Subject: New heavy-lift camera drone

We fly cinema cameras for film and television crews and need a new aircraft for the work. We want a coaxial hexacopter: six pairs of rotors, one above the other, so that one dead motor does not cost us the camera. It must lift 8 kg of gimbal and camera and stay up for 0.13 hours, just under eight minutes, on the 22.2 V lithium packs that we already charge.

Our gimbals clamp to two parallel 16 mm tubes, 216 mm between centres, and reach up to 400 mm below them. When we film, the landing gear must be no lower than those tubes, within ten seconds of the command. We often land on rough ground, so it should stand on a 15 degree slope.

With the rotors turning it may be 2.2 m across at most. For the van, with the propellers off and standing on its own feet, it has to fit a 1.2 m circle. Our permit ends at 25 kg take-off mass, camera included.

Crews change batteries in the field, without tools and with the gimbal on. One of our gimbals fills the space above the tubes, so the batteries need a second place for those days. We fly outdoors in dry weather, often over dust and grass.

We expect to take 50 a year. This is a premium product, and reliability comes before price. Our maker is a small precision workshop that assembles by hand, and 50 aircraft will not pay for moulds or press tools.

---

**What each tip has to lift**

I begin with mass. The payload is 8 kg, and I budget 10 kg for the aircraft with its batteries. When I add up the pieces and leads I come nearer 13.4 kg, so I size the structure for 21.4 kg, or 210 N. Hover then takes 35 N from each station, and I want about twice that for gusts and control. A 240 rpm/V outrunner above and below, with 560 and 590 mm propellers, should give about 68 N a pair, an estimate until it is measured. My load cases are 68 N at any tip, and a landing at twice the weight, 140 N on each of three feet.

I allow 2,700 W for a loaded hover at the budgeted 18 kg. Hover power grows with the mass to the power of 1.5, so at 21.4 kg it is 2,700 x (21.4 / 18)^1.5 = 3,500 W, 292 W a motor. At 3,500 rpm that is at most 292 / 366 = 0.80 N m, against 0.9 N m rated, so the propellers need no gearing.

**Three forked booms**

Six stations on a 1,400 mm circle stand 700 mm apart, so the 590 mm discs clear each other by 110 mm and the whole sweeps 1,990 mm.

The obvious frame has six straight booms. But the only place for a raised leg is the gap between two discs, and there a straight-boom frame has nothing beyond the hub to hang it from. Three booms that fork 404 mm out, with 404 mm more to each motor, point exactly at three of those gaps. A 22 mm leg then has 44 mm to the discs on each side. The three free sectors leave the front open for the camera and for sliding batteries out.

The price is that each inner boom carries two stations. At its outer hub clamp that is 136 N x 0.446 m = 61 N m. The second clamp sits 80 mm further in and takes 61 / 0.08 = 760 N. The booms are eight-sided phenolic laminate tube, 35 x 50 mm with a 1.5 mm wall. With a section modulus near 2,500 mm³ the stress is 24 MPa, modest for such a laminate. Aluminium tube of the same section would add about 0.7 kg over the nine booms.

The hub is two 2 mm laminate plates, 330 mm across flats and 56 mm apart, with fifteen turned posts between them. The clamp halves keep a 1 mm slit, so that the screws' whole pull grips the tube. They are drawn to only 0.8 N m, so as not to crush it.

Thin laminate holds screws badly, so at the fork every boom gets a milled aluminium fitting. It is bonded 20 mm deep and bridged by four 12 x 1 mm aluminium straps along the corner flats. The worst joint is at the outer end of an inner boom: 35 N m over 40 mm, shared by two straps, is 440 N each. That is 51 MPa beside the 3.4 mm screw hole.

**Folding without latching the lift**

A boom that drops down on a hinge puts its lift on the latch: 25 N m on a 25 mm arm is 1,000 N. I fold the outer booms sideways about upright pivots instead. Lift then bears on pins held in both cheeks of the fork and on the collar's face, and pushes no pin along its length. The lock holds the boom against turning, and one motor running alone at 1.25 N m asks 50 N of it. Through the finger it also takes a share of the pull from lift, but across the pin.

The fold is 45 degrees, which brings the motors in to a radius of 514 mm. At 60 degrees neighbouring motors would stand 48 mm between centres, and they are 62 mm across. A sprung 5 mm stainless pin stands in a reamed hole when the boom is open and drops behind the end of the same finger when it is folded. Its knob stands proud until the pin is home.

The fork is one 6061 piece, milled from five sides. A welded node would need its pivots bored afterwards anyway, and one degree of distortion moves a motor by 7 mm.

**Legs that leave the shot**

Each leg pivots 196 mm out and swings 65 degrees. Down, the feet stand on a 455 mm radius, 539 mm under the boom axes. A landing at twice the weight turns a leg with 140 x 0.259 = 36 N m. A servo on the pivot would have to hold that, so I use an N20 gear motor, an M4 screw and a brass nut in a slotted lever. With the leg down the slot lies only 12 degrees to the screw, and the lever wedges the nut against a jaw. The two sliding faces hold if each has a friction coefficient above tan 6° = 0.105, so they must stay free of grease.

Raising the leg takes about 0.15 N m near level, from a 49 g tube with its centre 278 mm out and a small rubber foot. The drive is rated at 0.22 N m. The 30 mm stroke at 300 rpm and 0.7 mm pitch takes 8.6 s.

**Power, heat and leads**

Two flat 14 Ah packs are strapped under the hub, above the tubes, and slide out forwards. With 10 Ah packs the aircraft would take off at 20.3 kg and hover on 3,230 W, and 444 Wh x 0.8 would last only 0.11 h. The larger packs are 48 mm thick, so the tubes hang 96 mm below the boom axes. Two trays on the top deck are their second place. Each pack has a keyed 180 A anti-spark plug, so one pack should carry the hover's 158 A, or about 170 A when its voltage sags; so thin a margin has to be measured. There is no main fuse in the flight supply, because a blown one would drop the aircraft. A fuse for each speed controller would cost only one motor; it isn't in the model yet and must be sized.

The 45 A speed controllers sit inside the outer booms, close to their motors. Pure aluminium carriers lead heat to the tip blocks, and air enters at the tip and leaves through four 9 mm holes under the boom. The supply and signal leads run through boom and fork, with a foam guide in each fitting and a braided sleeve through fork and fold. A loose coil in each outer boom gives 130 mm of slack for folding and for drawing out the tip.

**Making and building fifty**

Nothing needs a mould, but the eight-sided boom tube has to be rolled on a mandrel made for it. Plates are routed, so each is a flat outline with holes. Blocks are milled. Posts, pins and nuts are turned, and straps, carriers and foam are laser-cut. Motors, propellers, speed controllers, avionics, plastic bushes, rubber rings and fasteners are bought; the distribution and regulator boards are our own.

The lower hub is built first with its boards and hangers. The inner booms are laid in, then forks, outer booms and finished tips follow. The top deck closes the clamps with the motors level. Legs are built on the bench and clamped on, and propellers go on last. For service a tip draws out of its boom after four screws.

**Against the brief**

- Payload 8 kg: about 408 N of thrust against 210 N; to be tested.
- Flight time 0.13 h: 622 Wh x 0.8 / 3,500 W = 0.14 h; to be tested. Whether the crews' own packs are like these is still to be asked.
- One motor out: its partner gives about 34 N where 35 N is needed, so it can't carry the station's share alone. I therefore set the flight controller to shift lift away from a station with a dead motor: with 20 N there and 20 N opposite, the other four carry (210 - 2 x 20) / 4 = 42.5 N each of their 68 N. To be tested; the test must show that the aircraft also holds its heading, and I will not release it before it does.
- Take-off mass under 25 kg: met by my sum, 21.4 kg. My own 10 kg budget is missed.
- Width 2.2 m: met, 1.99 m.
- Van, 1.2 m: met, 1.09 m with the legs down. Raised, the legs reach 1.48 m.
- Tubes 16 mm at 216 mm: met. Room below them: met, 435 mm.
- Gear no lower than the tubes: met, its lowest point is 75 mm under the boom axes, their undersides 104 mm. Ten seconds: 8.6 s at the motor's rated speed; to be tested under load.
- Slope of 15 degrees: met standing still. The feet's triangle gives 228 mm against a height of 539 mm, about 23 degrees.
- Batteries without tools: met with straps and plugs. Gimbal on: the packs pass 12 mm from the tubes and their straps 9 mm, and the crews must say whether their clamps fit in that. Second place: missed. The packs' leads are drawn about 140 mm long and need at least 160 mm from the trays, so they must be lengthened and tried.
- Dry outdoor use: to be tested. Motors and leg screws are unsealed, and dust will reach them. The screws need covers, and the wedge's friction must be measured with dust on it.
- Cost: not costed. No moulds or press tools: met, apart from a mandrel for the boom tube.

Some weak spots stay open. The propellers come off with 24 screws and a key; I have yet to ask the crews if they need a quick release. Full throttle draws about 198 A through each battery plug, above its lasting 180 A, so it is for bursts only and needs a throttle limit or larger plugs. The leg pin bears on the 2 mm laminate side plates at about 650 N / (6 x 1.5 mm) = 72 MPa in a hard landing, more if one foot lands first. They need metal bushes sized for that, and I will look there first for wear. The 0.1 mm between collar and fork lets a boom tip move slightly before it bears; shims against that are to be worked out before release.

design.py (build123d, millimetres) builds the pieces and their assembly, and ends with product, the parts list, where each made piece names the folder of its shop programs. Its other words: bodies: what moves as one, the first standing still; joins: how the copies of a body hold; joints: a tree, each at 0 in the pose drawn; stops: copies that meet at the end of a range; loops: pins that close a linkage; couples: gears, screws, belts and cables; followers: pushed along until they touch; springs: their two ends; cables: drawn only; order: each copy with the way it comes from, and how far; show: about six seconds of the product at work; carries: the load of its use; yearly: how many are made in a year; spec: the ratings, loads, sizes and flows of such a product; drives: what moves each axis; tools: tool points with their payload; balances: it walks, flies, swims or balances. Part 1 of 3:

FILE: design.py
"""Folding twelve-rotor camera multirotor: three forked booms, six coaxial pairs, three retracting legs."""

import math
from collections import defaultdict

from build123d import *


# Layout. Heights count from the plane of the boom axes.
ARM = 404  # centre to fork, and fork to motor
ARM_ANGLES = (90, 210, 330)
SECTORS = (30, 150, 270)  # midway between the inner booms
FORK_ANGLE = 60
YEARLY = 50
CORE = {2.5: 2.05, 3: 2.5, 4: 3.3, 5: 4.2}  # tap drills
PITCH = {1.6: 0.35, 2: 0.4, 2.5: 0.45, 3: 0.5, 4: 0.7, 5: 0.8}
M3_CLEAR, M3_WASHER_T = 3.4, 0.5

# Booms
BOOM_W, BOOM_H, BOOM_FLAT, BOOM_R = 35, 50, 10, 3
BOOM_WALL = 1.5
INNER_L, OUTER_L = 272, 290
BOND = 0.1  # glue line and sliding room in the booms
SPIGOT_L = 20
OUTLETS, OUTLET_D = (104, 119, 134, 149), 9  # from an outer boom's end, in its lee: the downwash draws the cooling air out here

# Fork and fold
FORK_REACH, FORK_W, FORK_H, FORK_BEVEL, CROTCH_R = 40, 41, 54, 10, 10.5
WINDOW_H, WINDOW_FROM = 24, 18
DUCT_W, DUCT_H, DUCT_R = 16, 48, 6.5  # cable way through the fork
FORK_VENTS, FORK_VENT_D = (18, 31), 7
FORK_WELL_R, FORK_WELL_D, FORK_WELL_TOP = 17.5, 11, 15  # from below, between the branches
CHEEK_WELL, CHEEK_WELL_TOP = (24.5, 13.5), -14  # from below, as wide as the vents
PIN_BACK, PIN_SIDE = 5, 12.5  # pivot and lock, from the collar and from the centre line
PIN_D, PIN_L, PIN_M, PIN_FLOOR, PIN_SEAT, PIN_NOTCH, PIN_LEAD_IN = 5, 40, 4, -17, 22.5, 20, 0.5  # the shoulder lies in both cheeks
PIN_SPOT = (4.2, 2)
BOLT_M, BOLT_L, BOLT_CLEAR, BOLT_SPOT, BOLT_PLAY, BOLT_LEAD_IN = 5, 45, 5.1, 4.5, 0.05, 1  # two bolts draw the cheeks onto an inner boom's lugs
FOLD, FOLD_GAP = 45, 0.1  # to the stop, and the room between collar and fork
LOCK_D, LOCK_PLAY, LOCK_IN, LOCK_TRAVEL, LOCK_TIP = 5, 0.04, 4, 10, 0.8
LOCK_STEM, LOCK_STEM_HOLE, LOCK_M, LOCK_STUD, LOCK_RELIEF = 4, 4.1, 3, 8, (2.3, 1.5)
KNOB_D, KNOB_H, KNOB_FOOT = 10, 8.5, (6.5, 5)
CLIP_D, CLIP_T, CLIP_MOUTH, CLIP_GROOVE, CLIP_Z = 7, 0.6, 2.7, (3.2, 0.65), -6.4  # DIN 6799
SPRING_D, SPRING_WIRE, SPRING_COILS, SPRING_FREE = 6.8, 0.6, 8, 24  # 3.7 N locked, 9.6 N drawn
FINGER_L, FINGER_T, FINGER_R, FINGER_TAPER = 21.5, 5, 2, (11.5, 7)
COLLAR_L, COLLAR_FLAT = 18, 15
COLLAR_WALL, FITTING_WALL, FITTING_R, FITTING_WINDOW, GUIDE_SLOT, GUIDE_GRIP = 3, 1.4, 8.5, (41, 13), (26, 8.5), 0.5
LUG_R, LUG_PLAY, BUSH_BORE, BUSH_OD, BUSH_IN, BUSH_FLANGE, BUSH_FLANGE_D, BUSH_TIGHT, BUSH_LEAD_IN = 6, 0.1, 5.05, 7, 5, 1, 9.5, 0.04, 0.3
SPLICE_L, SPLICE_W, SPLICE_T, SPLICE_FROM, SPLICE_HOLE = 76, 12, 1, 2, 8

# Boom tip
TIP_COLLAR = (38, 53, 11)  # width, height, corner flat
TIP_COLLAR_L = 16
TIP_ROOM = (29, 39, 9)  # width, height, corner radius
TIP_W, TIP_H, TIP_WALL, TIP_NOSE, TIP_NOSE_W, TIP_TAPER = 36, 32, 2, 28, 20, 8
TIP_WELL, TIP_WELL_TAPER = (-24, 25.5), 6.5  # open from top to bottom between these
TIP_SLOT, TIP_VENT = (36, 9), 10
TIP_SCREWS = (6, 15)  # from the boom's end
BRIDGE_FROM, BRIDGE_T = -36, 5
MOUNT_L, MOUNT_T, MOUNT_VENT_D, MOUNT_VENT_AT = 38, 3, 8, 11.5
RIB_T, RIB_H, RIB_AT, RIB_PLAY, RIB_THREAD, RIB_GAP, RIB_LEAD_IN = 6, 8, 15, 0.05, 7, 10, 0.5
CARRIER_L, CARRIER_W, CARRIER_T, CARRIER_SCREWS, CARRIER_TAIL = 146, 28, 2, (-30, 6), (25, 18)
ESC, ESC_AT, ESC_SOCKET = (60, 25, 9), -116, (20, 7, 6)
CUSHION_AT, CUSHION_VENT, CUSHION_VENT_Z = -140, (18, 9), 16.7

# Motor and propeller
MOTOR_D, MOTOR_H, MOTOR_BASE_D, MOTOR_BOLTS, MOTOR_HOLE = 62, 36, 56, 25, 11
STATOR_D, STATOR_FROM, STACK, SLOTS, POLES = 53, 9, 14, 12, 14
SHAFT_D, BEARING_D, BEARING_W, BEARINGS_AT, TUBE_D = 8, 16, 5, (2, 20), 20
PILOT_D, PROP_SCREWS, PROP_THREAD = 4, 12, 6.5  # propeller seat: 4 mm centre, 2 x M3 12 apart
UPPER_D, LOWER_D, PROP_PITCH, PROP_HUB_D, PROP_HUB_H, TIP_RISE = 560, 590, 190, 24, 8, 7.5
# Blade stations: per cent of the radius, leading edge, trailing edge, thickness
BLADE = [(3, 8, 8, 6.5), (9, 12, 12, 6.5), (16, 16, 18, 6), (24, 20, 26, 5.5), (32, 21, 32, 5), (41, 21, 33, 4.6), (52, 20, 30, 4.1),
         (64, 18, 25, 3.5), (76, 16, 20, 2.9), (87, 13, 14, 2.3), (94, 11, 10, 1.9), (98, 9, 7, 1.5), (100, 5, 3, 1)]
CONE_D, CONE_H, CONE_RIM, CONE_TOP = 24, 14, 3, 13
CONE_BORE, CONE_SINK = 4.1, 6
# Stations, by bearing from the centre: blade angles of the upper and lower propeller, and the upper one's sense (1 anticlockwise)
STATIONS = {0: (78, 141, 1), 60: (97, 157, -1), 120: (112, 23, 1), 180: (24, 107, -1), 240: (141, 40, 1), 300: (148, 36, -1)}

# Hub
HUB_AF, HUB_CORNER, HUB_GAP = 330, 10, 56
PLATE_T = 2
CLAMPS_AT, CLAMP_W, CLAMP_T = (80, 160), 52, 8
CLAMP_SCREW, CLAMP_SLIT, CLAMP_THREAD = 22.5, 1, 11  # the slit stays open, so that the screws' whole pull grips the boom
PORT_D, PORT_R, PORT_ANGLE, INNER_PORT_R = 28, 125, 22, 76
LEAD_PORTS = (52, 128)  # the two that hold grommets
SPOKE_SLOT, SPOKE_R = (36, 24), 110
POST_D = 6
POST_THREAD = 8
MEMBERS = [(160, -15), (160, 15), (100, -14), (100, 14), (80, 0)]  # radius, and angle from a sector's middle
TRAY_W, TRAY_L, TRAY_X, TRAY_POST, TRAY_CORNER = 106, 214, 119, 32, 6
TRAY_POSTS = [(-41, 0), (41, 0), (0, -70), (0, 70)]
TRAY_SLOTS = [(45, 35, 8, 54), (15, 36, 14, 48)]  # x, y, width, length, in each quarter
TRAY_END_SLOT = (91, 80, 18)  # y, length, width
NOSE_W, NOSE_FROM, NOSE_TO, NOSE_EAR, NOSE_EAR_X, NOSE_EAR_Y = 72, -122, -236, 16, 40, -240
NOSE_HOLES = [(-24, -224), (24, -224), (-24, -176), (24, -176)]
NOSE_SLOTS = [(0, -224, 14, 6), (0, -192, 30, 12)]  # x, y, length, width
MAST_Y, MAST_D, MAST_L = -144, 5, 52
MAST_WALL, MAST_IN, SEAT_IN = 1, 20, 10
FOOT_SPAN, FOOT_W, FOOT_T, FOOT_SCREWS = 44, 9, 5, 15
SOCKET_D, SOCKET_H = 9, 47
SEAT_D, SEAT_T, SEAT_BOSS = 40, 3, 12
ANTENNA_D, ANTENNA_H = 72, 15
CONTROLLER, CONTROLLER_Y, CONTROLLER_PAD = (76, 55, 21), 128, (64, 42, 6)
LEAD_BLOCK, LEAD_BLOCK_IN, LEAD_WAYS = (20, 34, 10), 4, 8
IMU, IMU_Y = (43, 58, 37), 10
PMU, PMU_AT = (34, 52, 16), (-48, 6)
PMU_PLUG, PMU_PLUG_AT = (20, 42, 12), (-58, 64)
RECEIVER, RECEIVER_AT, RECEIVER_ANGLE = (47, 25, 14), (87, 131), -30

# Rails
RAIL_D, RAIL_L, RAIL_X, RAIL_DROP = 16, 560, 108, 96
RAIL_WALL = 1
HANGERS_AT, HANGER_W, HANGER_T, HANGER_SCREW, RING_D = (97, -112), 22, 8, 7, 28
HANGER_WINDOW, HANGER_WINDOW_Z = (15, 26, 4), -26
RING_HOLE, RING_BORE, RING_FLANGE, RING_LIP = 20, 15.4, 22, 1.5
CAP_GRIP = 0.3  # of the rubber caps and feet
FLOOR = RAIL_DROP + RING_D / 2

BATTERY, BATTERY_X, BATTERY_PAD, BATTERY_PAD_Y, BATTERY_OUTLET = (92, 196, 48), 48, (130, 12, 6), 71, 24
STRAP_W, STRAP_T, STRAP_Y, STRAP_SPAN = 20, 1.5, 44, 42
QS10, QS10_KEY, QS10_POLES, QS10_PIN, QS10_WALL = (38, 19), 5, 18, (10, 15), 1.5  # the packs' plugs, as sold
QS10_BODY, QS10_SHROUD, QS10_GRIP, QS10_SCREWS, QS10_FLOOR = 16, 18, 22, (4, 12), 10
QS10_AT, PACK_BENDS = (55, 96), ((34, 38), (41, 32))  # back of the right socket; corners of its plus and minus lead
PCB_T, STANDOFF_H, PDB_STANDOFF_H = 1.6, 12, 8
PDB_D, PDB_T, PDB_HOLES_R = 108, 3, 28
ESC_ROWS, ESC_POLES = (34, 44), (5.4, 12.6)  # XT60 sockets: radii for the upper and the lower motors; plus and minus from the boom's centre line
XT60_HOLE, XT60_H = 4.5, 16
BATTERY_POLES = ((4, 12), (4, -12))  # plus and minus of the right pack; the left one's are mirrored
BATTERY_SLOT = (15, 5.5)  # plated, for the leads
TAP_R, TAP_POLES = 46, ((1, 6), (16, 11))  # plus and minus for the power module and the regulator, beside the regulator's bearing
REGULATOR, REGULATOR_R, REGULATOR_ANGLE = (64, 40), 120, 150
REGULATOR_HOLES = [(x, y) for x in (-28, 28) for y in (-16, 16)]
LEG_SOCKETS, SUPPLY_SOCKET, RADIO_SOCKET = ((-16, -14), (-16, 14), (-16, 7)), (17, 15), (17, -15)  # JST PH
SOCKET_PITCH, SOCKET_TOP = 2, 6

# Leads
BEND = 3.4  # radius, in diameters
BATTERY_WIRE, POWER_WIRE, PHASE_WIRE, BUS_WIRE, SIGNAL_WIRE, TAP_WIRE, LEG_WIRE = 7.5, 3.2, 2.8, 3, 2, 1.6, 1.2
LANES, LANE_Y = ((4.5, 1, 10.2), (-2.5, -6, 7.9)), 1.7  # heights of plus, minus and signal in the booms, for the upper and the lower motor
LOOM_LEVELS, LOOM_ARCHES = (13.5, 10), (29.5, 27)  # of their supply leads in an inner boom's mouth, and the corners over their plugs
SIGNAL_LEVELS = (20.1, 17.9, 15.7, 13.5)  # in that mouth
COIL, COIL_FROM, COIL_SIDES, COIL_STEP, COIL_LEAD = (14, 17.5), 86, 12, 5.5, 17  # 130 of slack: the boom folds, and the tip draws out as far as its plugs
ESC_LEADS, PHASE_PITCH, PHASE_X = 7, 5.5, -24.5
TIE_AT, LEG_TIE_AT, TIE_W, TIE_T, TIE_HEAD = -166, 192, 2.5, 1, (4.5, 4.5, 3.5)
FOAM_T, FOAM_GRIP = 6, 1.2
BLACK_WIRE, ORANGE = "black rubber", "#d9661f plastic"
POLE_COLOURS = ("red rubber", BLACK_WIRE)

# Retracting legs, along an inner boom
GEAR_AT, GEAR_W, GEAR_T, GEAR_SCREW, GEAR_SIDE_Z = (175, 225), 50, 10, 21.3, -24
SADDLE_WALL, SADDLE_EAR = 4, 21
CLAMP_GAP = 0.3  # under a saddle: it closes before the boom is crushed
GEAR_WALL, GEAR_STEP, GEAR_NECK, GEAR_FOOT, GEAR_FOOT_W, GEAR_BORE = 4, -29, -33, -49.5, 18, 4.5
DOWEL_D, DOWEL_L, DOWEL_HOLE, DOWEL_Z = 3, 8, 7, -18.5
JAW_L, JAW_W, JAW_LEAD_IN, JAW_ROOT_R = 8, 10, 1, 4
JAW_WALL, JAW_WALL_W, THRUST_SPOT = 6, 26, 8  # the wall behind the jaw, and the recess in it for the bush's flange
GEAR_PLATE = [(168, -8), (232, -8), (240, -40), (240, -59), (223, -61), (217, -52), (208, -52), (202, -72), (180, -72), (168, -44)]
GEAR_WINDOW = (200, -18, 30, 9)  # place, length, width
LEG_X, LEG_Z, LEG_UP, LEG_SWING = 196, -57, 4, 65
LEG_D, LEG_L, LEG_OFFSET = 22, 528, 7
LEG_WALL = 1
LEVER, LEVER_OFFSET, WEDGE = 16, 11, 12  # screw and slot from the pivot; the slot's slope with the leg down, at which it locks itself
LEVER_ROOT, LEVER_FOOT, LEVER_GAP, LEVER_FLOOR, LEVER_GAP_ANGLE = 11.2, 9, 11, 7, 120
LEVER_OUTLINE = [(28.5, 2), (28.5, 11), (25.7, 11), (25.7, 18.8), (12, 21.5), (4, 20)]  # along and across the slot
KNUCKLE_L, KNUCKLE_HEEL, KNUCKLE_SPIGOT, KNUCKLE_BORE = 14, 4, 30, (17, 35)
LEG_PIN_D, LEG_PIN_PLAY, LEG_PIN_M, LEG_PIN_THREAD, LEG_PIN_END, LEG_PIN_END_L = 8, 0.05, 4, 9, 6, 1.8
LEG_BUSH_D, LEG_BUSH_L, LEG_BUSH_FLANGE, LEG_HUB_D = 10, 10, 1, 15
TRUNNION_D, TRUNNION_MIDDLE, TRUNNION_L, TRUNNION_PIN, GUIDE_W, RUN, LEAD_PLAY, LEAD_FLOAT = 10, 23, 63, 4.8, 5.4, 0.1, 0.04, 0.25
LEAD_M, LEAD_JOURNAL, LEAD_JOURNAL_L, LEAD_HUB_D, LEAD_HUB_L, LEAD_BORE, LEAD_GRUB, GRUB_M, LEAD_RELIEF = 4, 3, 5, 8, 8, 6, 3, 2.5, 1.5
SHIM_T, THRUST_FLANGE, N20_CLEAR, N20_SINK = 0.5, 0.75, 1.8, (3.2, 1.5)
SWITCH_PUSH, SWITCH_SLOT, WASHER_T = 0.7, (3.8, 2.3), 0.3  # each switch is set in its slots to trip 0.3 before the nut's stop

# Leg motor, as sold
N20_W = 12  # width
N20_H = 10  # thickness over the flats
N20_GEARS = 9  # gearbox length
N20_CAN = 15  # motor length behind the gearbox
N20_BACK = 27  # length behind the front, terminals or encoder included
N20_SHAFT = 3  # shaft diameter
N20_FLAT = 2.5  # shaft over its flat
N20_SHAFT_L = 10  # shaft length from the front
N20_BOSS = 4  # boss round the shaft, diameter
N20_BOSS_H = 0.8  # boss height
N20_APART = 9  # the two M1.6 threads, centre to centre
N20_ENCODER = 0  # width of the encoder's board, 0 without

# Limit switch, as sold
SWITCH_L = 12.8  # case length
SWITCH_H = 6.5  # case height
SWITCH_T = 5.8  # case thickness
SWITCH_BELOW = 1.5  # mounting holes above the case's foot
SWITCH_PITCH = 6.5  # between the mounting holes
SWITCH_HOLE = 2  # mounting hole
SWITCH_PX = -1.5  # plunger from the middle, along x
SWITCH_PD = 1.6  # plunger diameter
SWITCH_TX = [-5.08, 0, 5.08]  # terminals along x
SWITCH_TERM_W = 1.2  # terminal width
SWITCH_TERM_L = 3.5  # terminal length
SWITCH_TERM_T = 0.5  # terminal thickness
SWITCH_EYE = 0  # hole in the terminal, 0 for none
SWITCH_FREE = 5.9  # actuator's top at rest, above the holes
SWITCH_STOP = 5.2  # lowest that it may be pressed, above the holes

# Port grommet, as sold
RUBBER_GROMMET_HOLE = 25  # hole in the panel
RUBBER_GROMMET_T = 2  # panel thickness
RUBBER_GROMMET_BORE = 19  # bore, for the cable
RUBBER_GROMMET_OD = 31  # flange diameter
RUBBER_GROMMET_F = 2  # flange thickness, each side
RUBBER_GROMMET_H = 6  # height over all

# Sizes that follow
TOP = HUB_GAP / 2 + PLATE_T
BOOM_FROM = FORK_REACH + COLLAR_L
BOOM_END = BOOM_FROM + OUTER_L - ARM  # from the motor's axis
MOTOR_Z = TIP_H / 2 + MOUNT_T
RIB_Z = TIP_H / 2 - RIB_H / 2 - 0.5
PIN_X = FORK_REACH - PIN_BACK
LEAD_Z = LEG_Z + LEVER
FINGER_Z = LUG_PLAY - WINDOW_H / 2  # of its underside
SPRING_L = WINDOW_H / 2 - CLIP_Z - CLIP_T
SLOT_ANGLES = (WEDGE + LEG_SWING, WEDGE)  # of the lever's slot, leg up and leg down
NUT_X, NUT_DOWN = [LEG_X + (LEVER * math.cos(a) - LEVER_OFFSET) / math.sin(a) for a in map(math.radians, SLOT_ANGLES)]
STROKE = NUT_DOWN - NUT_X
LEVER_ANGLE = SLOT_ANGLES[0] - LEG_UP
LEAD_FROM = GEAR_AT[0] - GEAR_T / 2 + GEAR_WALL + SHIM_T
LEAD_L = GEAR_AT[1] + GEAR_T / 2 - GEAR_WALL - THRUST_FLANGE - SHIM_T - LEAD_FLOAT - LEAD_FROM
SWITCH_BACK = TRUNNION_PIN / 2 + SWITCH_FREE - SWITCH_PUSH
SWITCHES = {"up": (NUT_X - SWITCH_BACK, 1), "down": (NUT_DOWN + SWITCH_BACK, -1)}  # place, and the way its plunger points
LEG_HUB_W = GEAR_W - 2 * (LEG_BUSH_FLANGE + RUN)
SEAT_Z = TOP + PLATE_T + FOOT_T + SOCKET_H - MAST_IN + MAST_L - SEAT_IN
BOOM_ROOT = ARM - BOOM_FROM - INNER_L
BELLY = -TOP - BATTERY_PAD[2]
PDB_TOP, REGULATOR_TOP = PDB_STANDOFF_H + PDB_T - HUB_GAP / 2, STANDOFF_H + PCB_T - HUB_GAP / 2
QS10_Z = STANDOFF_H + (QS10[1] - HUB_GAP) / 2
PACK_LEVEL = PDB_TOP + (BEND + 0.02) * BATTERY_WIRE  # of the packs' leads in the hub
LEAD_BLOCK_X = (CONTROLLER[0] + LEAD_BLOCK[0]) / 2 - LEAD_BLOCK_IN
BOTH = (1, -1)
UP, DOWN = (Align.CENTER, Align.CENTER, Align.MIN), (Align.CENTER, Align.CENTER, Align.MAX)


def polar(radius, angle):
    return radius * math.cos(math.radians(angle)), radius * math.sin(math.radians(angle))


def turned(point, angle):
    return polar(math.hypot(*point), angle + math.degrees(math.atan2(point[1], point[0])))


CLAMP_HOLES = [turned((r, s * CLAMP_SCREW), a) for a in ARM_ANGLES for r in CLAMPS_AT for s in BOTH]
MEMBER_HOLES = [polar(r, a + b) for a in SECTORS for r, b in MEMBERS]
POST_HOLES = [(s * TRAY_X + x, y) for s in BOTH for x, y in TRAY_POSTS]
FOOT_HOLES = [(x, MAST_Y + y) for x, y in ((FOOT_SCREWS, 0), (-FOOT_SCREWS, 0), (0, FOOT_SCREWS), (0, -FOOT_SCREWS), (0, 0))]
HANGER_HOLES = [(s * RAIL_X + k * HANGER_SCREW, y) for s in BOTH for y in HANGERS_AT for k in BOTH]
PDB_HOLES = [polar(PDB_HOLES_R, a) for a in SECTORS]
REGULATOR_POSTS = [turned((REGULATOR_R + x, y), REGULATOR_ANGLE) for x, y in REGULATOR_HOLES]
QS10_HOLES = [(s * QS10_AT[0], QS10_AT[1] + y) for s in BOTH for y in QS10_SCREWS]
MOTOR_HOLES = [polar(MOTOR_BOLTS / 2, a) for a in (45, 135, 225, 315)]
MOUNT_VENTS = [(0, s * MOUNT_VENT_AT) for s in BOTH]
PROP_HOLES = [(0, s * PROP_SCREWS / 2) for s in BOTH]
PORTS = [a + s * PORT_ANGLE for a in ARM_ANGLES + SECTORS for s in BOTH]

# Cross holes: the mouth, and the way out of it
SPLICE_HOLES = [((SPLICE_FROM + SPLICE_HOLE, s * (BOOM_W - BOOM_FLAT) / 2, t * (BOOM_H - BOOM_FLAT) / 2), (0, s, t)) for s in BOTH for t in BOTH]
TIP_HOLES = [((BOOM_END - x, 0, s * (BOOM_H / 2 - BOOM_WALL - BOND)), (0, 0, s)) for x in TIP_SCREWS for s in BOTH]
BOOM_HOLES = [((OUTER_L - x, 0, s * BOOM_H / 2), (0, 0, s)) for x in TIP_SCREWS for s in BOTH]
OUTLET_HOLES = [((OUTER_L - x, 0, -BOOM_H / 2), (0, 0, -1)) for x in OUTLETS]
CHEEK_HOLES = [((k * RIB_AT, s * TIP_W / 2, t * RIB_Z), (0, s, 0)) for s in BOTH for k in BOTH for t in BOTH]
RIB_HOLES = [((k * RIB_AT, s * (TIP_W / 2 - TIP_WALL - RIB_PLAY), RIB_Z - MOTOR_Z), (0, s, 0)) for s in BOTH for k in BOTH]
GEAR_TOP_HOLES = [((0, s * GEAR_SCREW, -CLAMP_GAP / 2), (0, 0, 1)) for s in BOTH]
GEAR_SIDE_HOLES, DOWEL_HOLES = [[((0, s * GEAR_W / 2, z), (0, s, 0)) for s in BOTH] for z in (GEAR_SIDE_Z, DOWEL_Z)]
BRIDGE_HOLES = [((CARRIER_SCREWS[0], s * CARRIER_SCREWS[1], -CARRIER_T / 2), (0, 0, 1)) for s in BOTH]
TRUNNION_HOLE = [((TRUNNION_D / 2, 0, 0), (1, 0, 0))]
GRUB_HOLE = [((0, LEAD_HUB_D / 2, LEAD_L - LEAD_GRUB), (0, 1, 0))]
HANGER_TAPS = [((s * HANGER_SCREW, 0, 0), (0, 0, 1)) for s in BOTH]


def octagon(width, height, flat, radius=0):
    with BuildSketch() as section:
        Rectangle(width, height)
        chamfer(section.vertices(), flat)
        if radius:
            fillet(section.vertices(), radius)
    return section.sketch


def boom_section(inset=0, radius=None):
    return octagon(BOOM_W - 2 * inset, BOOM_H - 2 * inset, BOOM_FLAT - inset * (2 - math.sqrt(2)), radius or BOOM_R - inset)


def drill(holes, d, depth, point=False):
    """Drills the piece that is being built; a blind hole ends in the drill's point."""
    for at, out in holes:
        with Locations(Plane(at, z_dir=out)):
            Cylinder(d / 2, depth, align=DOWN, mode=Mode.SUBTRACT)
        if point:
            with Locations(Plane(at, z_dir=out).offset(-depth)):
                Cone(0, d / 2, 0.3 * d, align=DOWN, mode=Mode.SUBTRACT)


def tap(holes, m, depth):
    """Blind threads, drilled four pitches deeper than they are tapped."""
    drill(holes, m, depth)
    drill(holes, CORE[m], depth + 4 * PITCH[m], point=True)


def countersink(holes, d, size):
    for at, out in holes:
        with Locations(Plane(at, z_dir=out)):
            Cone(d / 2, d / 2 + size, size, align=DOWN, mode=Mode.SUBTRACT)


def raised(holes, by):
    return [(tuple(Vector(at) + Vector(out).normalized() * by), out) for at, out in holes]


def underneath(points, z):
    return [((x, y, z), (0, 0, -1)) for x, y in points]


def upright(points, z):
    return [((x, y, z), (0, 0, 1)) for x, y in points]


def ends(length):
    return [((0, 0, length), (0, 0, 1)), ((0, 0, 0), (0, 0, -1))]


# ---------------------------------------------------------------- hub

def hub_outline():
    with BuildSketch() as outline:
        RegularPolygon(HUB_AF / 2, 12, major_radius=False, rotation=15)
        fillet(outline.vertices(), HUB_CORNER)
    return outline.sketch


def hub_ports(ports, spokes, inner):
    with BuildSketch() as openings:
        with Locations(*[polar(PORT_R, a) for a in ports], *[polar(INNER_PORT_R, a) for a in inner]):
            Circle(PORT_D / 2)
        for a in spokes:
            with Locations(polar(SPOKE_R, a)):
                RectangleRounded(*SPOKE_SLOT, 8, rotation=a)
    return openings.sketch


def make_top_plate():
    with BuildPart() as plate:
        extrude(hub_outline(), PLATE_T)
        extrude(hub_ports([a for a in PORTS if a not in LEAD_PORTS], (30, 150, 210, 330), (60, 120, 240, 300)), PLATE_T, mode=Mode.SUBTRACT)
        with Locations(*[polar(PORT_R, a) for a in LEAD_PORTS]):
            Hole(RUBBER_GROMMET_HOLE / 2)
        with Locations(*CLAMP_HOLES, *MEMBER_HOLES, *POST_HOLES, *FOOT_HOLES):
            Hole(M3_CLEAR / 2)
    return plate.part


def make_bottom_plate():
    with BuildPart() as plate:
        extrude(hub_outline(), PLATE_T)
        extrude(hub_ports([a for a in PORTS if abs(a - 90) != PORT_ANGLE], (30, 90, 210, 270, 330), (0, 180)), PLATE_T, mode=Mode.SUBTRACT)
        with BuildSketch():
            with GridLocations(0, 2 * STRAP_Y, 1, 2):
                RectangleRounded(8, STRAP_W + 5, 2)
            with GridLocations(2 * (STRAP_SPAN + STRAP_T + 2), 2 * STRAP_Y, 2, 2):
                SlotOverall(STRAP_W + 5, 4, rotation=90)
            Circle(PORT_D / 2)
        extrude(amount=PLATE_T, mode=Mode.SUBTRACT)
        with Locations(*CLAMP_HOLES, *MEMBER_HOLES, *HANGER_HOLES, *PDB_HOLES, *REGULATOR_POSTS, *QS10_HOLES):
            Hole(M3_CLEAR / 2)
    return plate.part


def make_battery_tray():
    with BuildPart() as tray:
        with BuildSketch():
            RectangleRounded(TRAY_W, TRAY_L, TRAY_CORNER)
            for x, y, width, length in TRAY_SLOTS:
                with GridLocations(2 * x, 2 * y, 2, 2):
                    RectangleRounded(width, length, 3, mode=Mode.SUBTRACT)
            with GridLocations(0, 2 * TRAY_END_SLOT[0], 1, 2):
                RectangleRounded(*TRAY_END_SLOT[1:], 4, mode=Mode.SUBTRACT)
        extrude(amount=PLATE_T)
        with Locations(*TRAY_POSTS):
            Hole(M3_CLEAR / 2)
    return tray.part


def make_antenna_plate():
    with BuildPart() as plate:
        with BuildSketch() as outline:
            with Locations((0, (NOSE_FROM + NOSE_TO) / 2)):
                RectangleRounded(NOSE_W - 6, NOSE_FROM - NOSE_TO, 3)
            with Locations((0, NOSE_TO)):
                Rectangle(NOSE_W, MAST_Y - NOSE_TO - 20, align=(Align.CENTER, Align.MIN))
            with Locations((NOSE_EAR_X, NOSE_EAR_Y), (-NOSE_EAR_X, NOSE_EAR_Y)):
                Circle(NOSE_EAR / 2)
            fillet(outline.vertices().filter_by(lambda v: v.Y < NOSE_TO + 8 and abs(v.X) < NOSE_EAR_X), 2)
            fillet(outline.vertices().filter_by(lambda v: abs(v.Y - MAST_Y + 20) < 0.1 and abs(v.X) < NOSE_W / 2 - 1), 2)
            for x, y, length, width in NOSE_SLOTS:
                with Locations((x, y)):
                    SlotOverall(length, width, rotation=90, mode=Mode.SUBTRACT)
        extrude(amount=PLATE_T)
        with Locations(*FOOT_HOLES, *NOSE_HOLES, (NOSE_EAR_X, NOSE_EAR_Y), (-NOSE_EAR_X, NOSE_EAR_Y)):
            Hole(M3_CLEAR / 2)
    return plate.part


def post(d, length):
    with BuildPart() as rod:
        Cylinder(d / 2, length, align=UP)
        chamfer(rod.edges().filter_by(GeomType.CIRCLE), 0.3)
        tap(ends(length), 3, POST_THREAD)
    return rod.part


def make_cross_member():
    return post(POST_D, HUB_GAP)


def make_tray_post():
    return post(POST_D, TRAY_POST)


def make_hub_clamp():
    """Half a boom clamp: one leg is tapped from both ends, the other lets the screw pass into the opposite half."""
    with BuildPart() as clamp:
        with BuildSketch(Plane.YZ):
            with Locations((0, CLAMP_SLIT / 2)):
                Rectangle(CLAMP_W, (HUB_GAP - CLAMP_SLIT) / 2, align=(Align.CENTER, Align.MIN))
            add(boom_section(), mode=Mode.SUBTRACT)
        extrude(amount=CLAMP_T / 2, both=True)
        drill(upright([(0, CLAMP_SCREW)], HUB_GAP / 2), M3_CLEAR, HUB_GAP / 2)
        drill(upright([(0, -CLAMP_SCREW)], HUB_GAP / 2), CORE[3], HUB_GAP / 2)
        drill([((0, -CLAMP_SCREW, HUB_GAP / 2), (0, 0, 1)), ((0, -CLAMP_SCREW, CLAMP_SLIT / 2), (0, 0, -1))], 3, CLAMP_THREAD)
    return clamp.part


def make_mast_foot():
    with BuildPart() as foot:
        with BuildSketch() as cross:
            SlotOverall(FOOT_SPAN, FOOT_W)
            SlotOverall(FOOT_SPAN, FOOT_W, rotation=90)
            fillet(cross.vertices().filter_by(lambda v: math.hypot(v.X, v.Y) < FOOT_W), 5)
        extrude(amount=FOOT_T)
        with PolarLocations(FOOT_SCREWS, 4):
            Hole(1.5)
        Hole(M3_CLEAR / 2)
    return foot.part


def make_mast_socket():
    with BuildPart() as socket:
        Cylinder(SOCKET_D / 2, SOCKET_H, align=UP)
        chamfer(socket.edges().filter_by(GeomType.CIRCLE), 0.5)
        drill(ends(SOCKET_H)[:1], MAST_D + BOND, MAST_IN, point=True)
        tap(ends(SOCKET_H)[1:], 3, POST_THREAD + 1)
    return socket.part


def make_antenna_seat():
    with BuildPart() as seat:
        Cylinder(SOCKET_D / 2, SEAT_BOSS, align=UP)
        chamfer(seat.edges().sort_by(Axis.Z)[0], 0.5)
        with Locations((0, 0, SEAT_BOSS)):
            Cylinder(SEAT_D / 2, SEAT_T, align=UP)
        drill(ends(0)[1:], MAST_D + BOND, SEAT_IN, point=True)
    return seat.part


def tube(d, wall, length):
    with BuildPart() as piece:
        with BuildSketch():
            Circle(d / 2)
            Circle(d / 2 - wall, mode=Mode.SUBTRACT)
        extrude(amount=length)
    return piece.part


def make_mast():
    return tube(MAST_D, MAST_WALL, MAST_L)


def make_rail():
    return tube(RAIL_D, RAIL_WALL, RAIL_L)


def hanger_outline():
    drop = RAIL_DROP - TOP
    with BuildSketch() as outline:
        Rectangle(HANGER_W, drop, align=(Align.CENTER, Align.MAX))
        with Locations((0, -drop)):
            Circle(RING_D / 2)
        fillet(outline.vertices().filter_by(lambda v: -drop < v.Y < -1), 6)
        with Locations((0, -drop)):
            Circle(RING_HOLE / 2, mode=Mode.SUBTRACT)
        with Locations((0, HANGER_WINDOW_Z)):
            RectangleRounded(*HANGER_WINDOW, mode=Mode.SUBTRACT)
    return outline.sketch


def make_rail_hanger():
    with BuildPart() as hanger:
        extrude(Plane.XZ * hanger_outline(), HANGER_T / 2, both=True)
        tap(HANGER_TAPS, 3, POST_THREAD)
    return hanger.part


def pad(length, width, thick):
    with BuildPart() as foam:
        with BuildSketch():
            RectangleRounded(length, width, 3)
        extrude(amount=thick)
    return foam.part


def make_battery_pad():
    return pad(*BATTERY_PAD)


def make_controller_pad():
    return pad(*CONTROLLER_PAD)


def make_loom_grommet():
    """Foam in the mouth of an inner boom. The leads are laid into its slots from outside, and gripped when the boom squeezes it."""
    slots = [(0, SIGNAL_LEVELS[-1], SIGNAL_WIRE), *[(s * y, LOOM_LEVELS[-1], POWER_WIRE) for y in ESC_POLES for s in BOTH]]
    with BuildPart() as grommet:
        with BuildSketch():
            add(boom_section(BOOM_WALL - FOAM_GRIP))
            for y, z, d in slots:
                with Locations((y, z + BOOM_H / 2)):
                    SlotCenterToCenter(BOOM_H, d, rotation=90, mode=Mode.SUBTRACT)
        extrude(amount=FOAM_T)
    return grommet.part


def make_distribution_board():
    with BuildPart() as board:
        Cylinder(PDB_D / 2, PDB_T, align=UP)
        with Locations(*PDB_HOLES):
            Hole(1.6)
        with Locations(*[turned((row, s * pole), a) for a in ARM_ANGLES for row in ESC_ROWS for pole in ESC_POLES for s in BOTH]):
            Hole(XT60_HOLE / 2)
        with BuildSketch():
            with Locations(*[(0, y) for _, y in BATTERY_POLES]):
                SlotOverall(*BATTERY_SLOT)
        extrude(amount=PDB_T, mode=Mode.SUBTRACT)
    return board.part


def make_regulator_board():
    with BuildPart() as board:
        Box(*REGULATOR, PCB_T, align=UP)
        with Locations(*REGULATOR_HOLES):
            Hole(1.6)
    return board.part


# ---------------------------------------------------------------- booms, forks and tips

def boom(length):
    with BuildPart() as piece:
        with BuildSketch(Plane.YZ):
            add(boom_section())
            add(boom_section(BOOM_WALL), mode=Mode.SUBTRACT)
        extrude(amount=length)
    return piece.part


def make_inner_boom():
    return boom(INNER_L)


def make_outer_boom():
    with BuildPart() as piece:
        add(boom(OUTER_L))
        drill(BOOM_HOLES, M3_CLEAR, BOOM_WALL)
        drill(OUTLET_HOLES, OUTLET_D, BOOM_WALL)
    return piece.part


BRANCHES = (FORK_ANGLE, -FORK_ANGLE, 180)
PIVOTS, LOCKS = [[turned((PIN_X, k * s * PIN_SIDE), s * FORK_ANGLE) for s in BOTH] for k in BOTH]
BOLTS = [(-PIN_X, s * PIN_SIDE) for s in BOTH]
VENTS = [polar(r, b) for b in BRANCHES for r in FORK_VENTS]
WELLS = [polar(FORK_WELL_R, b + 180) for b in BRANCHES]
CHEEK_WELLS = [turned((CHEEK_WELL[0], s * CHEEK_WELL[1]), b) for b in BRANCHES for s in BOTH]


def fork_star(reach):
    with BuildSketch() as star:
        for b in BRANCHES:
            with Locations(Rot(0, 0, b)):
                Rectangle(reach, FORK_W, align=(Align.MIN, Align.CENTER))
        fillet(star.vertices().filter_by(lambda v: math.hypot(v.X, v.Y) < FORK_W * 0.6), CROTCH_R)
    return star.sketch


def fork_plan():
    """The corners are rounded about the pins, and end in the facets that stop the fold."""
    end, radius = FORK_REACH - FOLD_GAP, PIN_BACK - FOLD_GAP
    corner = PIN_SIDE + radius * math.tan(math.radians(FOLD / 2))
    back = end - (FORK_W / 2 - corner) * math.tan(math.radians(FOLD))
    half = [(end, corner), (back, FORK_W / 2), (FORK_W / 2 / math.tan(math.radians(FORK_ANGLE)), FORK_W / 2)]
    with BuildSketch() as plan:
        Polygon(*[turned(p, b) for b in sorted(BRANCHES) for p in [(x, -y) for x, y in half[1::-1]] + half], align=None)
        fillet(plan.vertices().filter_by(lambda v: abs(math.hypot(v.X, v.Y) - math.hypot(*half[0])) < 0.01), radius)
        fillet(plan.vertices().filter_by(lambda v: math.hypot(v.X, v.Y) < FORK_W * 0.6), CROTCH_R)
    return plan.sketch


def fork_notches():
    with BuildSketch() as notches:
        for b in BRANCHES:
            with Locations(Rot(0, 0, b)):
                with Locations(*[(PIN_X + PIN_NOTCH / 4, s * (PIN_SIDE + PIN_NOTCH / 4)) for s in BOTH]):
                    RectangleRounded(PIN_NOTCH, PIN_NOTCH, PIN_NOTCH / 4)
    return notches.sketch


def make_fork():
    side = FORK_H / 2 - FORK_BEVEL
    with BuildPart() as fork:
        extrude(fork_star(2 * FORK_REACH), side, dir=(0, 0, 1))
        extrude(fork.faces().sort_by(Axis.Z)[-1], FORK_BEVEL, taper=45)
        mirror(about=Plane.XY)
        extrude(fork_plan(), FORK_H, both=True, mode=Mode.INTERSECT)
        for b in BRANCHES:
            end = Plane.YZ.rotated((0, 0, b))
            with BuildSketch(end):
                RectangleRounded(DUCT_W, DUCT_H, DUCT_R)
            extrude(amount=FORK_REACH, mode=Mode.SUBTRACT)
            with BuildSketch(end.offset(WINDOW_FROM)):
                Rectangle(FORK_W + 2, WINDOW_H)
            extrude(amount=FORK_REACH, mode=Mode.SUBTRACT)
        extrude(Plane.XY.offset(PIN_SEAT) * fork_notches(), FORK_H, dir=(0, 0, 1), mode=Mode.SUBTRACT)
        drill(upright(VENTS, FORK_H / 2), FORK_VENT_D, FORK_H)
        drill(underneath(WELLS, -FORK_H / 2), FORK_WELL_D, FORK_H / 2 + FORK_WELL_TOP)
        drill(underneath(CHEEK_WELLS, -FORK_H / 2), FORK_VENT_D, FORK_H / 2 + CHEEK_WELL_TOP)
        drill(upright(PIVOTS, PIN_SEAT), PIN_D, PIN_SEAT - PIN_FLOOR)
        countersink(upright(PIVOTS, PIN_SEAT), PIN_D, PIN_LEAD_IN)
        drill(upright(PIVOTS, 0), PIN_M, FORK_H / 2)
        drill(underneath(PIVOTS, -FORK_H / 2), *PIN_SPOT)
        drill(upright(LOCKS, PIN_SEAT), LOCK_STEM_HOLE, PIN_SEAT)
        drill(upright(LOCKS, 0), LOCK_D, FORK_H / 2)  # H7
        drill(upright(BOLTS, PIN_SEAT), BOLT_CLEAR, PIN_SEAT)
        drill(upright(BOLTS, 0), BOLT_M, FORK_H / 2)
        drill(underneath(BOLTS, -FORK_H / 2), BOLT_CLEAR, BOLT_SPOT)
    return fork.part


PIVOT_LUG, ROOT_LUG = WINDOW_H - 2 * (LUG_PLAY + BUSH_FLANGE), WINDOW_H - BOLT_PLAY  # heights


def fitting_room(grip=0):
    return boom_section(BOOM_WALL + BOND + FITTING_WALL - grip, FITTING_R + grip)


def collar():
    """What all boom fittings share: the collar, the spigot that is bonded into the boom, and the way for the leads."""
    with BuildPart() as fitting:
        extrude(Plane.YZ * octagon(FORK_W, FORK_H, COLLAR_FLAT), COLLAR_L)
        extrude(Plane.YZ.offset(COLLAR_L) * boom_section(BOOM_WALL + BOND), SPIGOT_L)
        chamfer(fitting.faces().sort_by(Axis.X)[-1].edges(), 0.5)
        extrude(Plane.YZ.offset(COLLAR_WALL) * fitting_room(), COLLAR_L + SPIGOT_L, mode=Mode.SUBTRACT)
        with BuildSketch(Plane.YZ):
            SlotOverall(*FITTING_WINDOW, rotation=90)
        extrude(amount=COLLAR_WALL, mode=Mode.SUBTRACT)
        drill(SPLICE_HOLES, 3, 6)
    return fitting.part


def lug_plan(side):
    with BuildSketch() as plan:
        with Locations((-PIN_BACK, side * PIN_SIDE)):
            Circle(LUG_R)
            Rectangle(PIN_BACK, 2 * LUG_R, align=(Align.MIN, Align.CENTER))
    return plan.sketch


def finger_plan():
    inner, outer = LUG_R - PIN_SIDE, -LUG_R - PIN_SIDE
    with BuildSketch() as plan:
        Polygon((0, inner), (-FINGER_L, inner), (-FINGER_L, outer + FINGER_TAPER[1]), (FINGER_TAPER[0] - FINGER_L, outer), (0, outer), align=None)
        fillet(plan.vertices().filter_by(lambda v: v.X < 0), FINGER_R)
    return plan.sketch


def make_root_fitting():
    with BuildPart() as fitting:
        for side in BOTH:
            extrude(lug_plan(side), ROOT_LUG / 2, both=True)
        with BuildSketch(Plane.XZ) as flank:
            Rectangle(PIN_BACK + LUG_R, ROOT_LUG, align=(Align.MAX, Align.CENTER))
            chamfer(flank.vertices().group_by(Axis.X)[0], BOLT_LEAD_IN)
        extrude(amount=FORK_W, both=True, mode=Mode.INTERSECT)
        add(collar())
        drill(upright([(-PIN_BACK, s * PIN_SIDE) for s in BOTH], WINDOW_H / 2), BOLT_CLEAR, WINDOW_H)
    return fitting.part


def make_left_fold_fitting():
    """Open, the lock pin stands in the finger's hole. It rides on the finger during the fold, and drops behind its end at the stop."""
    with BuildPart() as fitting:
        add(collar())
        extrude(lug_plan(1), PIVOT_LUG / 2, both=True)
        extrude(Plane.XY.offset(FINGER_Z) * finger_plan(), FINGER_T)
        drill(upright([(-PIN_BACK, PIN_SIDE)], WINDOW_H / 2), BUSH_OD, WINDOW_H)  # H7, for the two bushes
        drill(upright([(-PIN_BACK, -PIN_SIDE)], WINDOW_H / 2), LOCK_D, WINDOW_H)  # H7
    return fitting.part


def make_right_fold_fitting():
    with BuildPart() as fitting:
        add(make_left_fold_fitting())
        mirror(about=Plane.XY, mode=Mode.REPLACE)
    return fitting.part


def make_lead_guide():
    """Foam behind a fitting's window: it keeps the leads off the metal, and its slot passes their plugs."""
    with BuildPart() as guide:
        with BuildSketch():
            add(fitting_room(GUIDE_GRIP))
            SlotOverall(*GUIDE_SLOT, rotation=90, mode=Mode.SUBTRACT)
        extrude(amount=FOAM_T)
    return guide.part


LOCK_FROM, LOCK_STOP = -WINDOW_H / 2 - LOCK_IN, WINDOW_H / 2 - LOCK_TRAVEL  # the pin's tip, and the shoulder that ends its travel


def make_lock_pin():
    with BuildPart() as pin:
        with Locations((0, 0, LOCK_STOP)):
            Cylinder((LOCK_D - LOCK_PLAY) / 2, LOCK_STOP - LOCK_FROM, align=DOWN)
            Cylinder(LOCK_STEM / 2, PIN_SEAT - LOCK_STOP, align=UP)
        chamfer(pin.edges().sort_by(Axis.Z)[0], LOCK_TIP)
        with Locations((0, 0, PIN_SEAT)):
            Cylinder(LOCK_RELIEF[0] / 2, LOCK_RELIEF[1], align=UP)
        with Locations((0, 0, PIN_SEAT + LOCK_STUD)):
            Cylinder(LOCK_M / 2, LOCK_STUD - LOCK_RELIEF[1], align=DOWN)
        chamfer(pin.edges().sort_by(Axis.Z)[-1], 0.3)
        with BuildSketch(Plane.XY.offset(CLIP_Z)):
            Circle(LOCK_D)
            Circle(CLIP_GROOVE[0] / 2, mode=Mode.SUBTRACT)
        extrude(amount=CLIP_GROOVE[1], mode=Mode.SUBTRACT)
    return pin.part


def make_lock_knob():
    """It lies on the fork when the pin is home, and stands proud on its bright stem when it isn't."""
    with BuildPart() as knob:
        with Locations((0, 0, KNOB_H)):
            Cylinder(KNOB_D / 2, KNOB_H - KNOB_FOOT[1], align=DOWN)
        chamfer(knob.edges().filter_by(GeomType.CIRCLE), 0.5)
        Cylinder(KNOB_FOOT[0] / 2, KNOB_FOOT[1], align=UP)
        Hole(LOCK_M / 2)
    return knob.part


def make_lock_spring():
    return tube(SPRING_D, SPRING_WIRE, SPRING_L)


def flanged_bush(bore, d, length, flange, thick):
    with BuildPart() as bush:
        Cylinder(d / 2, length, align=DOWN)
        chamfer(bush.edges().sort_by(Axis.Z)[0], 0.3)
        Cylinder(flange / 2, thick, align=UP)
        Hole(bore / 2)
    return bush.part


def make_fold_bush():
    with BuildPart() as bush:
        add(flanged_bush(BUSH_BORE, BUSH_OD + BUSH_TIGHT, BUSH_IN, BUSH_FLANGE_D, BUSH_FLANGE))
        chamfer(bush.faces().sort_by(Axis.Z)[-1].edges(), BUSH_LEAD_IN)
    return bush.part


def make_splice_strap():
    with BuildPart() as strap:
        with BuildSketch() as outline:
            with Locations((-SPLICE_HOLE, 0)):
                Rectangle(SPLICE_L, SPLICE_W, align=(Align.MIN, Align.CENTER))
            fillet(outline.vertices().group_by(Axis.X)[-1], 4)
            fillet(outline.vertices().group_by(Axis.X)[0], 1)
        extrude(amount=SPLICE_T)
        Hole(M3_CLEAR / 2)
    return strap.part


def tip_plan():
    half = [(BOOM_END + TIP_COLLAR_L, TIP_W / 2), (TIP_NOSE - TIP_TAPER, TIP_W / 2), (TIP_NOSE, TIP_NOSE_W / 2)]
    with BuildSketch() as plan:
        Polygon(*[(x, -y) for x, y in half], *half[::-1], align=None)
    return plan.sketch


def tip_well(start):
    side = TIP_W / 2 - TIP_WALL
    half = [(start, side), (TIP_WELL[1] - TIP_WELL_TAPER, side), (TIP_WELL[1], side - TIP_WELL_TAPER)]
    with BuildSketch() as well:
        Polygon(*[(x, -y) for x, y in half], *half[::-1], align=None)
        fillet(well.vertices(), 4.5)
    return well.sketch


def make_tip_block():
    face = BOOM_END + TIP_COLLAR_L
    with BuildPart() as block:
        extrude(Plane.YZ.offset(BOOM_END) * octagon(*TIP_COLLAR), TIP_COLLAR_L)
        extrude(Plane.YZ.offset(BOOM_END) * boom_section(BOOM_WALL + BOND), -SPIGOT_L)
        chamfer(block.faces().sort_by(Axis.X)[0].edges(), 0.5)
        extrude(tip_plan(), TIP_H / 2, both=True)
        with BuildSketch(Plane.YZ.offset(BRIDGE_FROM)):
            RectangleRounded(*TIP_ROOM)
        extrude(amount=-TIP_COLLAR_L - 2 * SPIGOT_L, mode=Mode.SUBTRACT)
        extrude(tip_well(TIP_WELL[0]), TIP_H, both=True, mode=Mode.SUBTRACT)
        extrude(Plane.XY.offset(-CARRIER_T / 2) * tip_well(face), TIP_H, mode=Mode.SUBTRACT)
        extrude(Plane.XY.offset(-CARRIER_T / 2 - BRIDGE_T) * tip_well(face), -TIP_H, mode=Mode.SUBTRACT)
        with BuildSketch(Plane.XZ):
            SlotOverall(*TIP_SLOT)
        extrude(amount=TIP_W, both=True, mode=Mode.SUBTRACT)
        drill([((TIP_NOSE, 0, 0), (1, 0, 0))], TIP_VENT, TIP_NOSE)  # cooling air for the speed controllers
        drill(BRIDGE_HOLES, 3, BRIDGE_T)
        drill(CHEEK_HOLES, M3_CLEAR, TIP_WALL + 2)
        drill(TIP_HOLES, 3, 6)
    return block.part


def mount_ribs():
    with BuildSketch() as ribs:
        with GridLocations(2 * RIB_AT, 0, 2, 1):
            RectangleRounded(RIB_T, TIP_W - 2 * (TIP_WALL + RIB_PLAY), 1)
    return ribs.sketch


def make_motor_mount():
    with BuildPart() as mount:
        with BuildSketch():
            RectangleRounded(MOUNT_L, TIP_W, 3)
        extrude(amount=-MOUNT_T)
        extrude(Plane.XY.offset(-MOUNT_T) * mount_ribs(), -RIB_H)
        chamfer(mount.edges().group_by(Axis.Z)[0], RIB_LEAD_IN)
        with Locations((0, 0, -MOUNT_T)):
            Box(MOUNT_L, RIB_GAP, RIB_H, align=DOWN, mode=Mode.SUBTRACT)
        Hole(MOTOR_HOLE / 2)
        with Locations(*MOUNT_VENTS):
            Hole(MOUNT_VENT_D / 2)
        with Locations(*MOTOR_HOLES):  # motor base: 4 x M3 on a 25 circle
            Hole(M3_CLEAR / 2)
        tap(RIB_HOLES, 3, RIB_THREAD)
    return mount.part


def make_controller_carrier():
    """Pure aluminium: it leads the speed controllers' heat to the tip block, which lies in the downwash."""
    with BuildPart() as carrier:
        with BuildSketch() as outline:
            with Locations((5, 0)):
                Rectangle(CARRIER_L - CARRIER_TAIL[0], CARRIER_W, align=(Align.MAX, Align.CENTER))
                Rectangle(CARRIER_L, CARRIER_TAIL[1], align=(Align.MAX, Align.CENTER))
            fillet(outline.vertices(), 2)
        extrude(amount=CARRIER_T)
        with GridLocations(0, 2 * CARRIER_SCREWS[1], 1, 2):
            Hole(M3_CLEAR / 2)
    return carrier.part


def make_controller_cushion():
    """Foam round the two speed controllers: it steadies the carrier's free end in the boom, and lets the cooling air by."""
    with BuildPart() as cushion:
        with BuildSketch():
            add(boom_section(BOOM_WALL - FOAM_GRIP))
            RectangleRounded(ESC[1] - FOAM_GRIP, CARRIER_T + 2 * ESC[2] - FOAM_GRIP, 2, mode=Mode.SUBTRACT)
            Rectangle(CARRIER_W, CARRIER_T, mode=Mode.SUBTRACT)
            with GridLocations(0, 2 * CUSHION_VENT_Z, 1, 2):
                SlotOverall(*CUSHION_VENT, mode=Mode.SUBTRACT)
        extrude(amount=FOAM_T)
    return cushion.part

def make_propeller_cone():
    """Two screws draw it down on the propeller, so that it holds in either sense of turning."""
    with BuildPart() as cone:
        with BuildSketch(Plane.XZ):
            Polygon((0, 0), (CONE_D / 2, 0), (CONE_D / 2, CONE_RIM), (CONE_TOP / 2, CONE_H), (0, CONE_H), align=None)
        revolve(axis=Axis.Z)
        Hole(CONE_BORE / 2)
        drill(upright(PROP_HOLES, CONE_H), M3_CLEAR, CONE_H)
        with BuildSketch(Plane.XY.offset(CONE_RIM)):
            with GridLocations(0, PROP_SCREWS + CONE_D, 1, 2):
                SlotCenterToCenter(CONE_D, CONE_SINK, rotation=90)
        extrude(amount=CONE_H, mode=Mode.SUBTRACT)  # room for the screws' heads
    return cone.part


# ---------------------------------------------------------------- retracting legs

def make_gear_saddle():
    with BuildPart() as saddle:
        with BuildSketch(Plane.YZ) as outline:
            add(boom_section(-SADDLE_WALL))
            Rectangle(GEAR_W, 2 * SADDLE_EAR)
            fillet(outline.vertices().filter_by(lambda v: abs(v.Y - SADDLE_EAR) < 0.01 and abs(v.X) < GEAR_SCREW), BOOM_R)
            add(boom_section(), mode=Mode.SUBTRACT)
            with Locations((0, CLAMP_GAP / 2)):
                Rectangle(2 * GEAR_W, BOOM_H, align=(Align.CENTER, Align.MAX), mode=Mode.SUBTRACT)
        extrude(amount=GEAR_T / 2, both=True)
        drill(upright([(0, s * GEAR_SCREW) for s in BOTH], SADDLE_EAR), M3_CLEAR, SADDLE_EAR)
    return saddle.part


def gear_outline(foot=GEAR_FOOT_W):
    half = [(GEAR_W / 2, -CLAMP_GAP / 2), (GEAR_W / 2, GEAR_STEP), (foot / 2, GEAR_NECK), (foot / 2, GEAR_FOOT)]
    with BuildSketch() as outline:
        Polygon(*half[::-1], *[(-y, z) for y, z in half], align=None)
        fillet(outline.vertices().filter_by(lambda v: abs(v.Y - GEAR_NECK) < 0.01), 5.5)
        add(boom_section(), mode=Mode.SUBTRACT)
    return outline.sketch


WALL_X = GEAR_WALL - GEAR_T / 2  # inner face of a block's wall
JAW_FROM, JAW_X = JAW_WALL - GEAR_T / 2, GEAR_T / 2 + JAW_L
N20_HOLES = [((WALL_X, s * N20_APART / 2, LEAD_Z), (1, 0, 0)) for s in BOTH]  # N20 gearbox: 2 x M1.6, 9 apart


def gear_block(bore, face=WALL_X, foot=GEAR_FOOT_W):
    """Lower half of a leg's boom clamp, with a wall for one end of the lead screw."""
    with BuildPart() as block:
        extrude(Plane.YZ * gear_outline(foot), GEAR_T / 2, both=True)
        with Locations((face, 0, GEAR_STEP)):
            Box(GEAR_T, GEAR_W, GEAR_W, align=(Align.MIN, Align.CENTER, Align.MAX), mode=Mode.SUBTRACT)
        drill([((WALL_X, 0, LEAD_Z), (1, 0, 0))], bore, GEAR_WALL)  # H7
        tap(GEAR_TOP_HOLES, 3, CLAMP_THREAD)
        tap(GEAR_SIDE_HOLES, 3, POST_THREAD)
        drill(DOWEL_HOLES, DOWEL_D, DOWEL_HOLE, point=True)  # H7
    return block.part


def make_gear_block():
    """Its wall pilots the gear motor by its boss, and takes the thrust of the lead screw's hub."""
    with BuildPart() as block:
        add(gear_block(N20_BOSS))
        drill(N20_HOLES, N20_CLEAR, GEAR_WALL)
        drill(N20_HOLES, *N20_SINK)
    return block.part


def make_lock_block():
    """With the leg down the nut is parked in its jaw: the lever wedges the nut against the jaw, and the screw is spared the landing.
    The lower jaw takes a foot that is dragged inward."""
    with BuildPart() as block:
        add(gear_block(GEAR_BORE, JAW_FROM, JAW_WALL_W))
        with BuildSketch(Plane.XZ) as jaw:
            with Locations((JAW_FROM, GEAR_STEP)):
                Rectangle(JAW_X - JAW_FROM, GEAR_STEP - GEAR_FOOT, align=(Align.MIN, Align.MAX))
            with Locations((JAW_FROM, LEAD_Z)):
                RectangleRounded(2 * JAW_X, TRUNNION_D + RUN, JAW_ROOT_R, align=(Align.MIN, Align.CENTER), mode=Mode.SUBTRACT)
            chamfer(jaw.vertices().group_by(Axis.X)[-1].sort_by(Axis.Y)[1:3], JAW_LEAD_IN)
        extrude(amount=JAW_W / 2, both=True)
        fillet(block.edges().filter_by(Axis.X).filter_by(lambda e: math.dist((abs(e.center().Y), e.center().Z), (JAW_W / 2, GEAR_STEP)) < 0.01 and e.center().X < GEAR_T / 2), 3)
        drill([((JAW_X, 0, LEAD_Z), (1, 0, 0))], THRUST_SPOT, JAW_X - WALL_X)
    return block.part


GEAR_PLATE_HOLES = [(x, GEAR_SIDE_Z) for x in GEAR_AT]
SWITCH_SCREWS = [(x, LEAD_Z - k * SWITCH_PX + s * SWITCH_PITCH / 2) for x, k in SWITCHES.values() for s in BOTH]


def make_gear_plate():
    with BuildPart() as plate:
        with BuildSketch() as outline:
            Polygon(*GEAR_PLATE[::-1], align=None)
            fillet(outline.vertices(), 4)
            with Locations((NUT_X + STROKE / 2, LEAD_Z)):
                SlotOverall(STROKE + TRUNNION_PIN, GUIDE_W, mode=Mode.SUBTRACT)  # it keeps the nut from turning, and its ends stop it
            with Locations(GEAR_WINDOW[:2]):
                SlotOverall(*GEAR_WINDOW[2:], mode=Mode.SUBTRACT)
            with Locations(*SWITCH_SCREWS):
                SlotOverall(*SWITCH_SLOT, mode=Mode.SUBTRACT)
        extrude(amount=PLATE_T)
        with Locations(*GEAR_PLATE_HOLES):
            Hole(M3_CLEAR / 2)
        with Locations(*[(x, DOWEL_Z) for x in GEAR_AT]):
            Hole(DOWEL_D / 2)
        with Locations((LEG_X, LEG_Z)):
            Hole(LEG_PIN_END / 2)
    return plate.part


def knuckle_outline():
    low, high = -LEG_OFFSET - LEG_D / 2, LEG_D / 2 - LEG_OFFSET
    lever = [turned(p, LEVER_ANGLE) for p in LEVER_OUTLINE]
    with BuildSketch() as outline:
        Polygon((KNUCKLE_HEEL, low), (KNUCKLE_L, low), (KNUCKLE_L, high), (LEVER_FOOT, high), *lever, (-KNUCKLE_HEEL, -LEG_D / 2), align=None)
        fillet(outline.vertices().filter_by(lambda v: math.dist((v.X, v.Y), (LEVER_FOOT, high)) < 0.01), 4.5)
        with Locations(turned((LEVER_ROOT + LEVER, LEVER_OFFSET), LEVER_ANGLE)):
            SlotCenterToCenter(2 * LEVER, TRUNNION_D + RUN, rotation=LEVER_ANGLE, mode=Mode.SUBTRACT)
        fillet(outline.vertices().filter_by(lambda v: math.hypot(v.X, v.Y) > LEVER_OUTLINE[2][0]), 1)
    return outline.sketch


def make_leg_knuckle():
    with BuildPart() as knuckle:
        extrude(Plane.XZ * knuckle_outline(), LEG_D / 2, both=True)
        Cylinder(LEG_HUB_D / 2, LEG_HUB_W, rotation=(90, 0, 0))
        with Locations(Rot(0, 90 - LEVER_GAP_ANGLE, 0) * Pos(0, 0, LEVER_FLOOR)):
            Box(4 * LEVER, LEVER_GAP, 2 * LEVER, align=UP, mode=Mode.SUBTRACT)  # lead screw and jaw pass between the two levers
        with Locations(Plane((KNUCKLE_L, 0, -LEG_OFFSET), z_dir=(1, 0, 0))):
            Cylinder(LEG_D / 2 - LEG_WALL - BOND, KNUCKLE_SPIGOT, align=UP)
        chamfer(knuckle.faces().sort_by(Axis.X)[-1].edges(), 0.5)
        drill([((KNUCKLE_L + KNUCKLE_SPIGOT, 0, -LEG_OFFSET), (1, 0, 0))], *KNUCKLE_BORE, point=True)
        drill([((0, LEG_HUB_W / 2, 0), (0, 1, 0))], LEG_BUSH_D, LEG_HUB_W)  # H7, for the two bushes
    return knuckle.part


def make_leg():
    return tube(LEG_D, LEG_WALL, LEG_L)


def make_leg_pin():
    """Its ends stand in the gear plates, and the screws draw these against its shoulders."""
    with BuildPart() as pin:
        with Locations((0, 0, -LEG_PIN_END_L)):
            Cylinder((LEG_PIN_END - LEG_PIN_PLAY) / 2, GEAR_W + 2 * LEG_PIN_END_L, align=UP)
        Cylinder((LEG_PIN_D - LEG_PIN_PLAY) / 2, GEAR_W, align=UP)
        chamfer(pin.edges().filter_by(GeomType.CIRCLE).filter_by(lambda e: e.radius > LEG_PIN_END / 2 or not -1 < e.center().Z < GEAR_W + 1), 0.3)
        tap(raised(ends(GEAR_W), LEG_PIN_END_L), LEG_PIN_M, LEG_PIN_THREAD)
    return pin.part


def make_lead_screw():
    hub = LEAD_L - LEAD_HUB_L
    with BuildPart() as screw:
        Cylinder((LEAD_JOURNAL - LEAD_PLAY) / 2, LEAD_JOURNAL_L, align=DOWN)
        chamfer(screw.edges().sort_by(Axis.Z)[0], 0.3)
        Cylinder(LEAD_M / 2, hub - LEAD_RELIEF, align=UP)
        Cylinder(LEAD_JOURNAL / 2, hub, align=UP)
        with Locations((0, 0, hub)):
            Cylinder(LEAD_HUB_D / 2, LEAD_HUB_L, align=UP)
        drill(ends(LEAD_L)[:1], N20_SHAFT, LEAD_BORE, point=True)  # takes the N20's 3 mm D shaft
        drill(GRUB_HOLE, GRUB_M, LEAD_HUB_D / 2)
    return screw.part
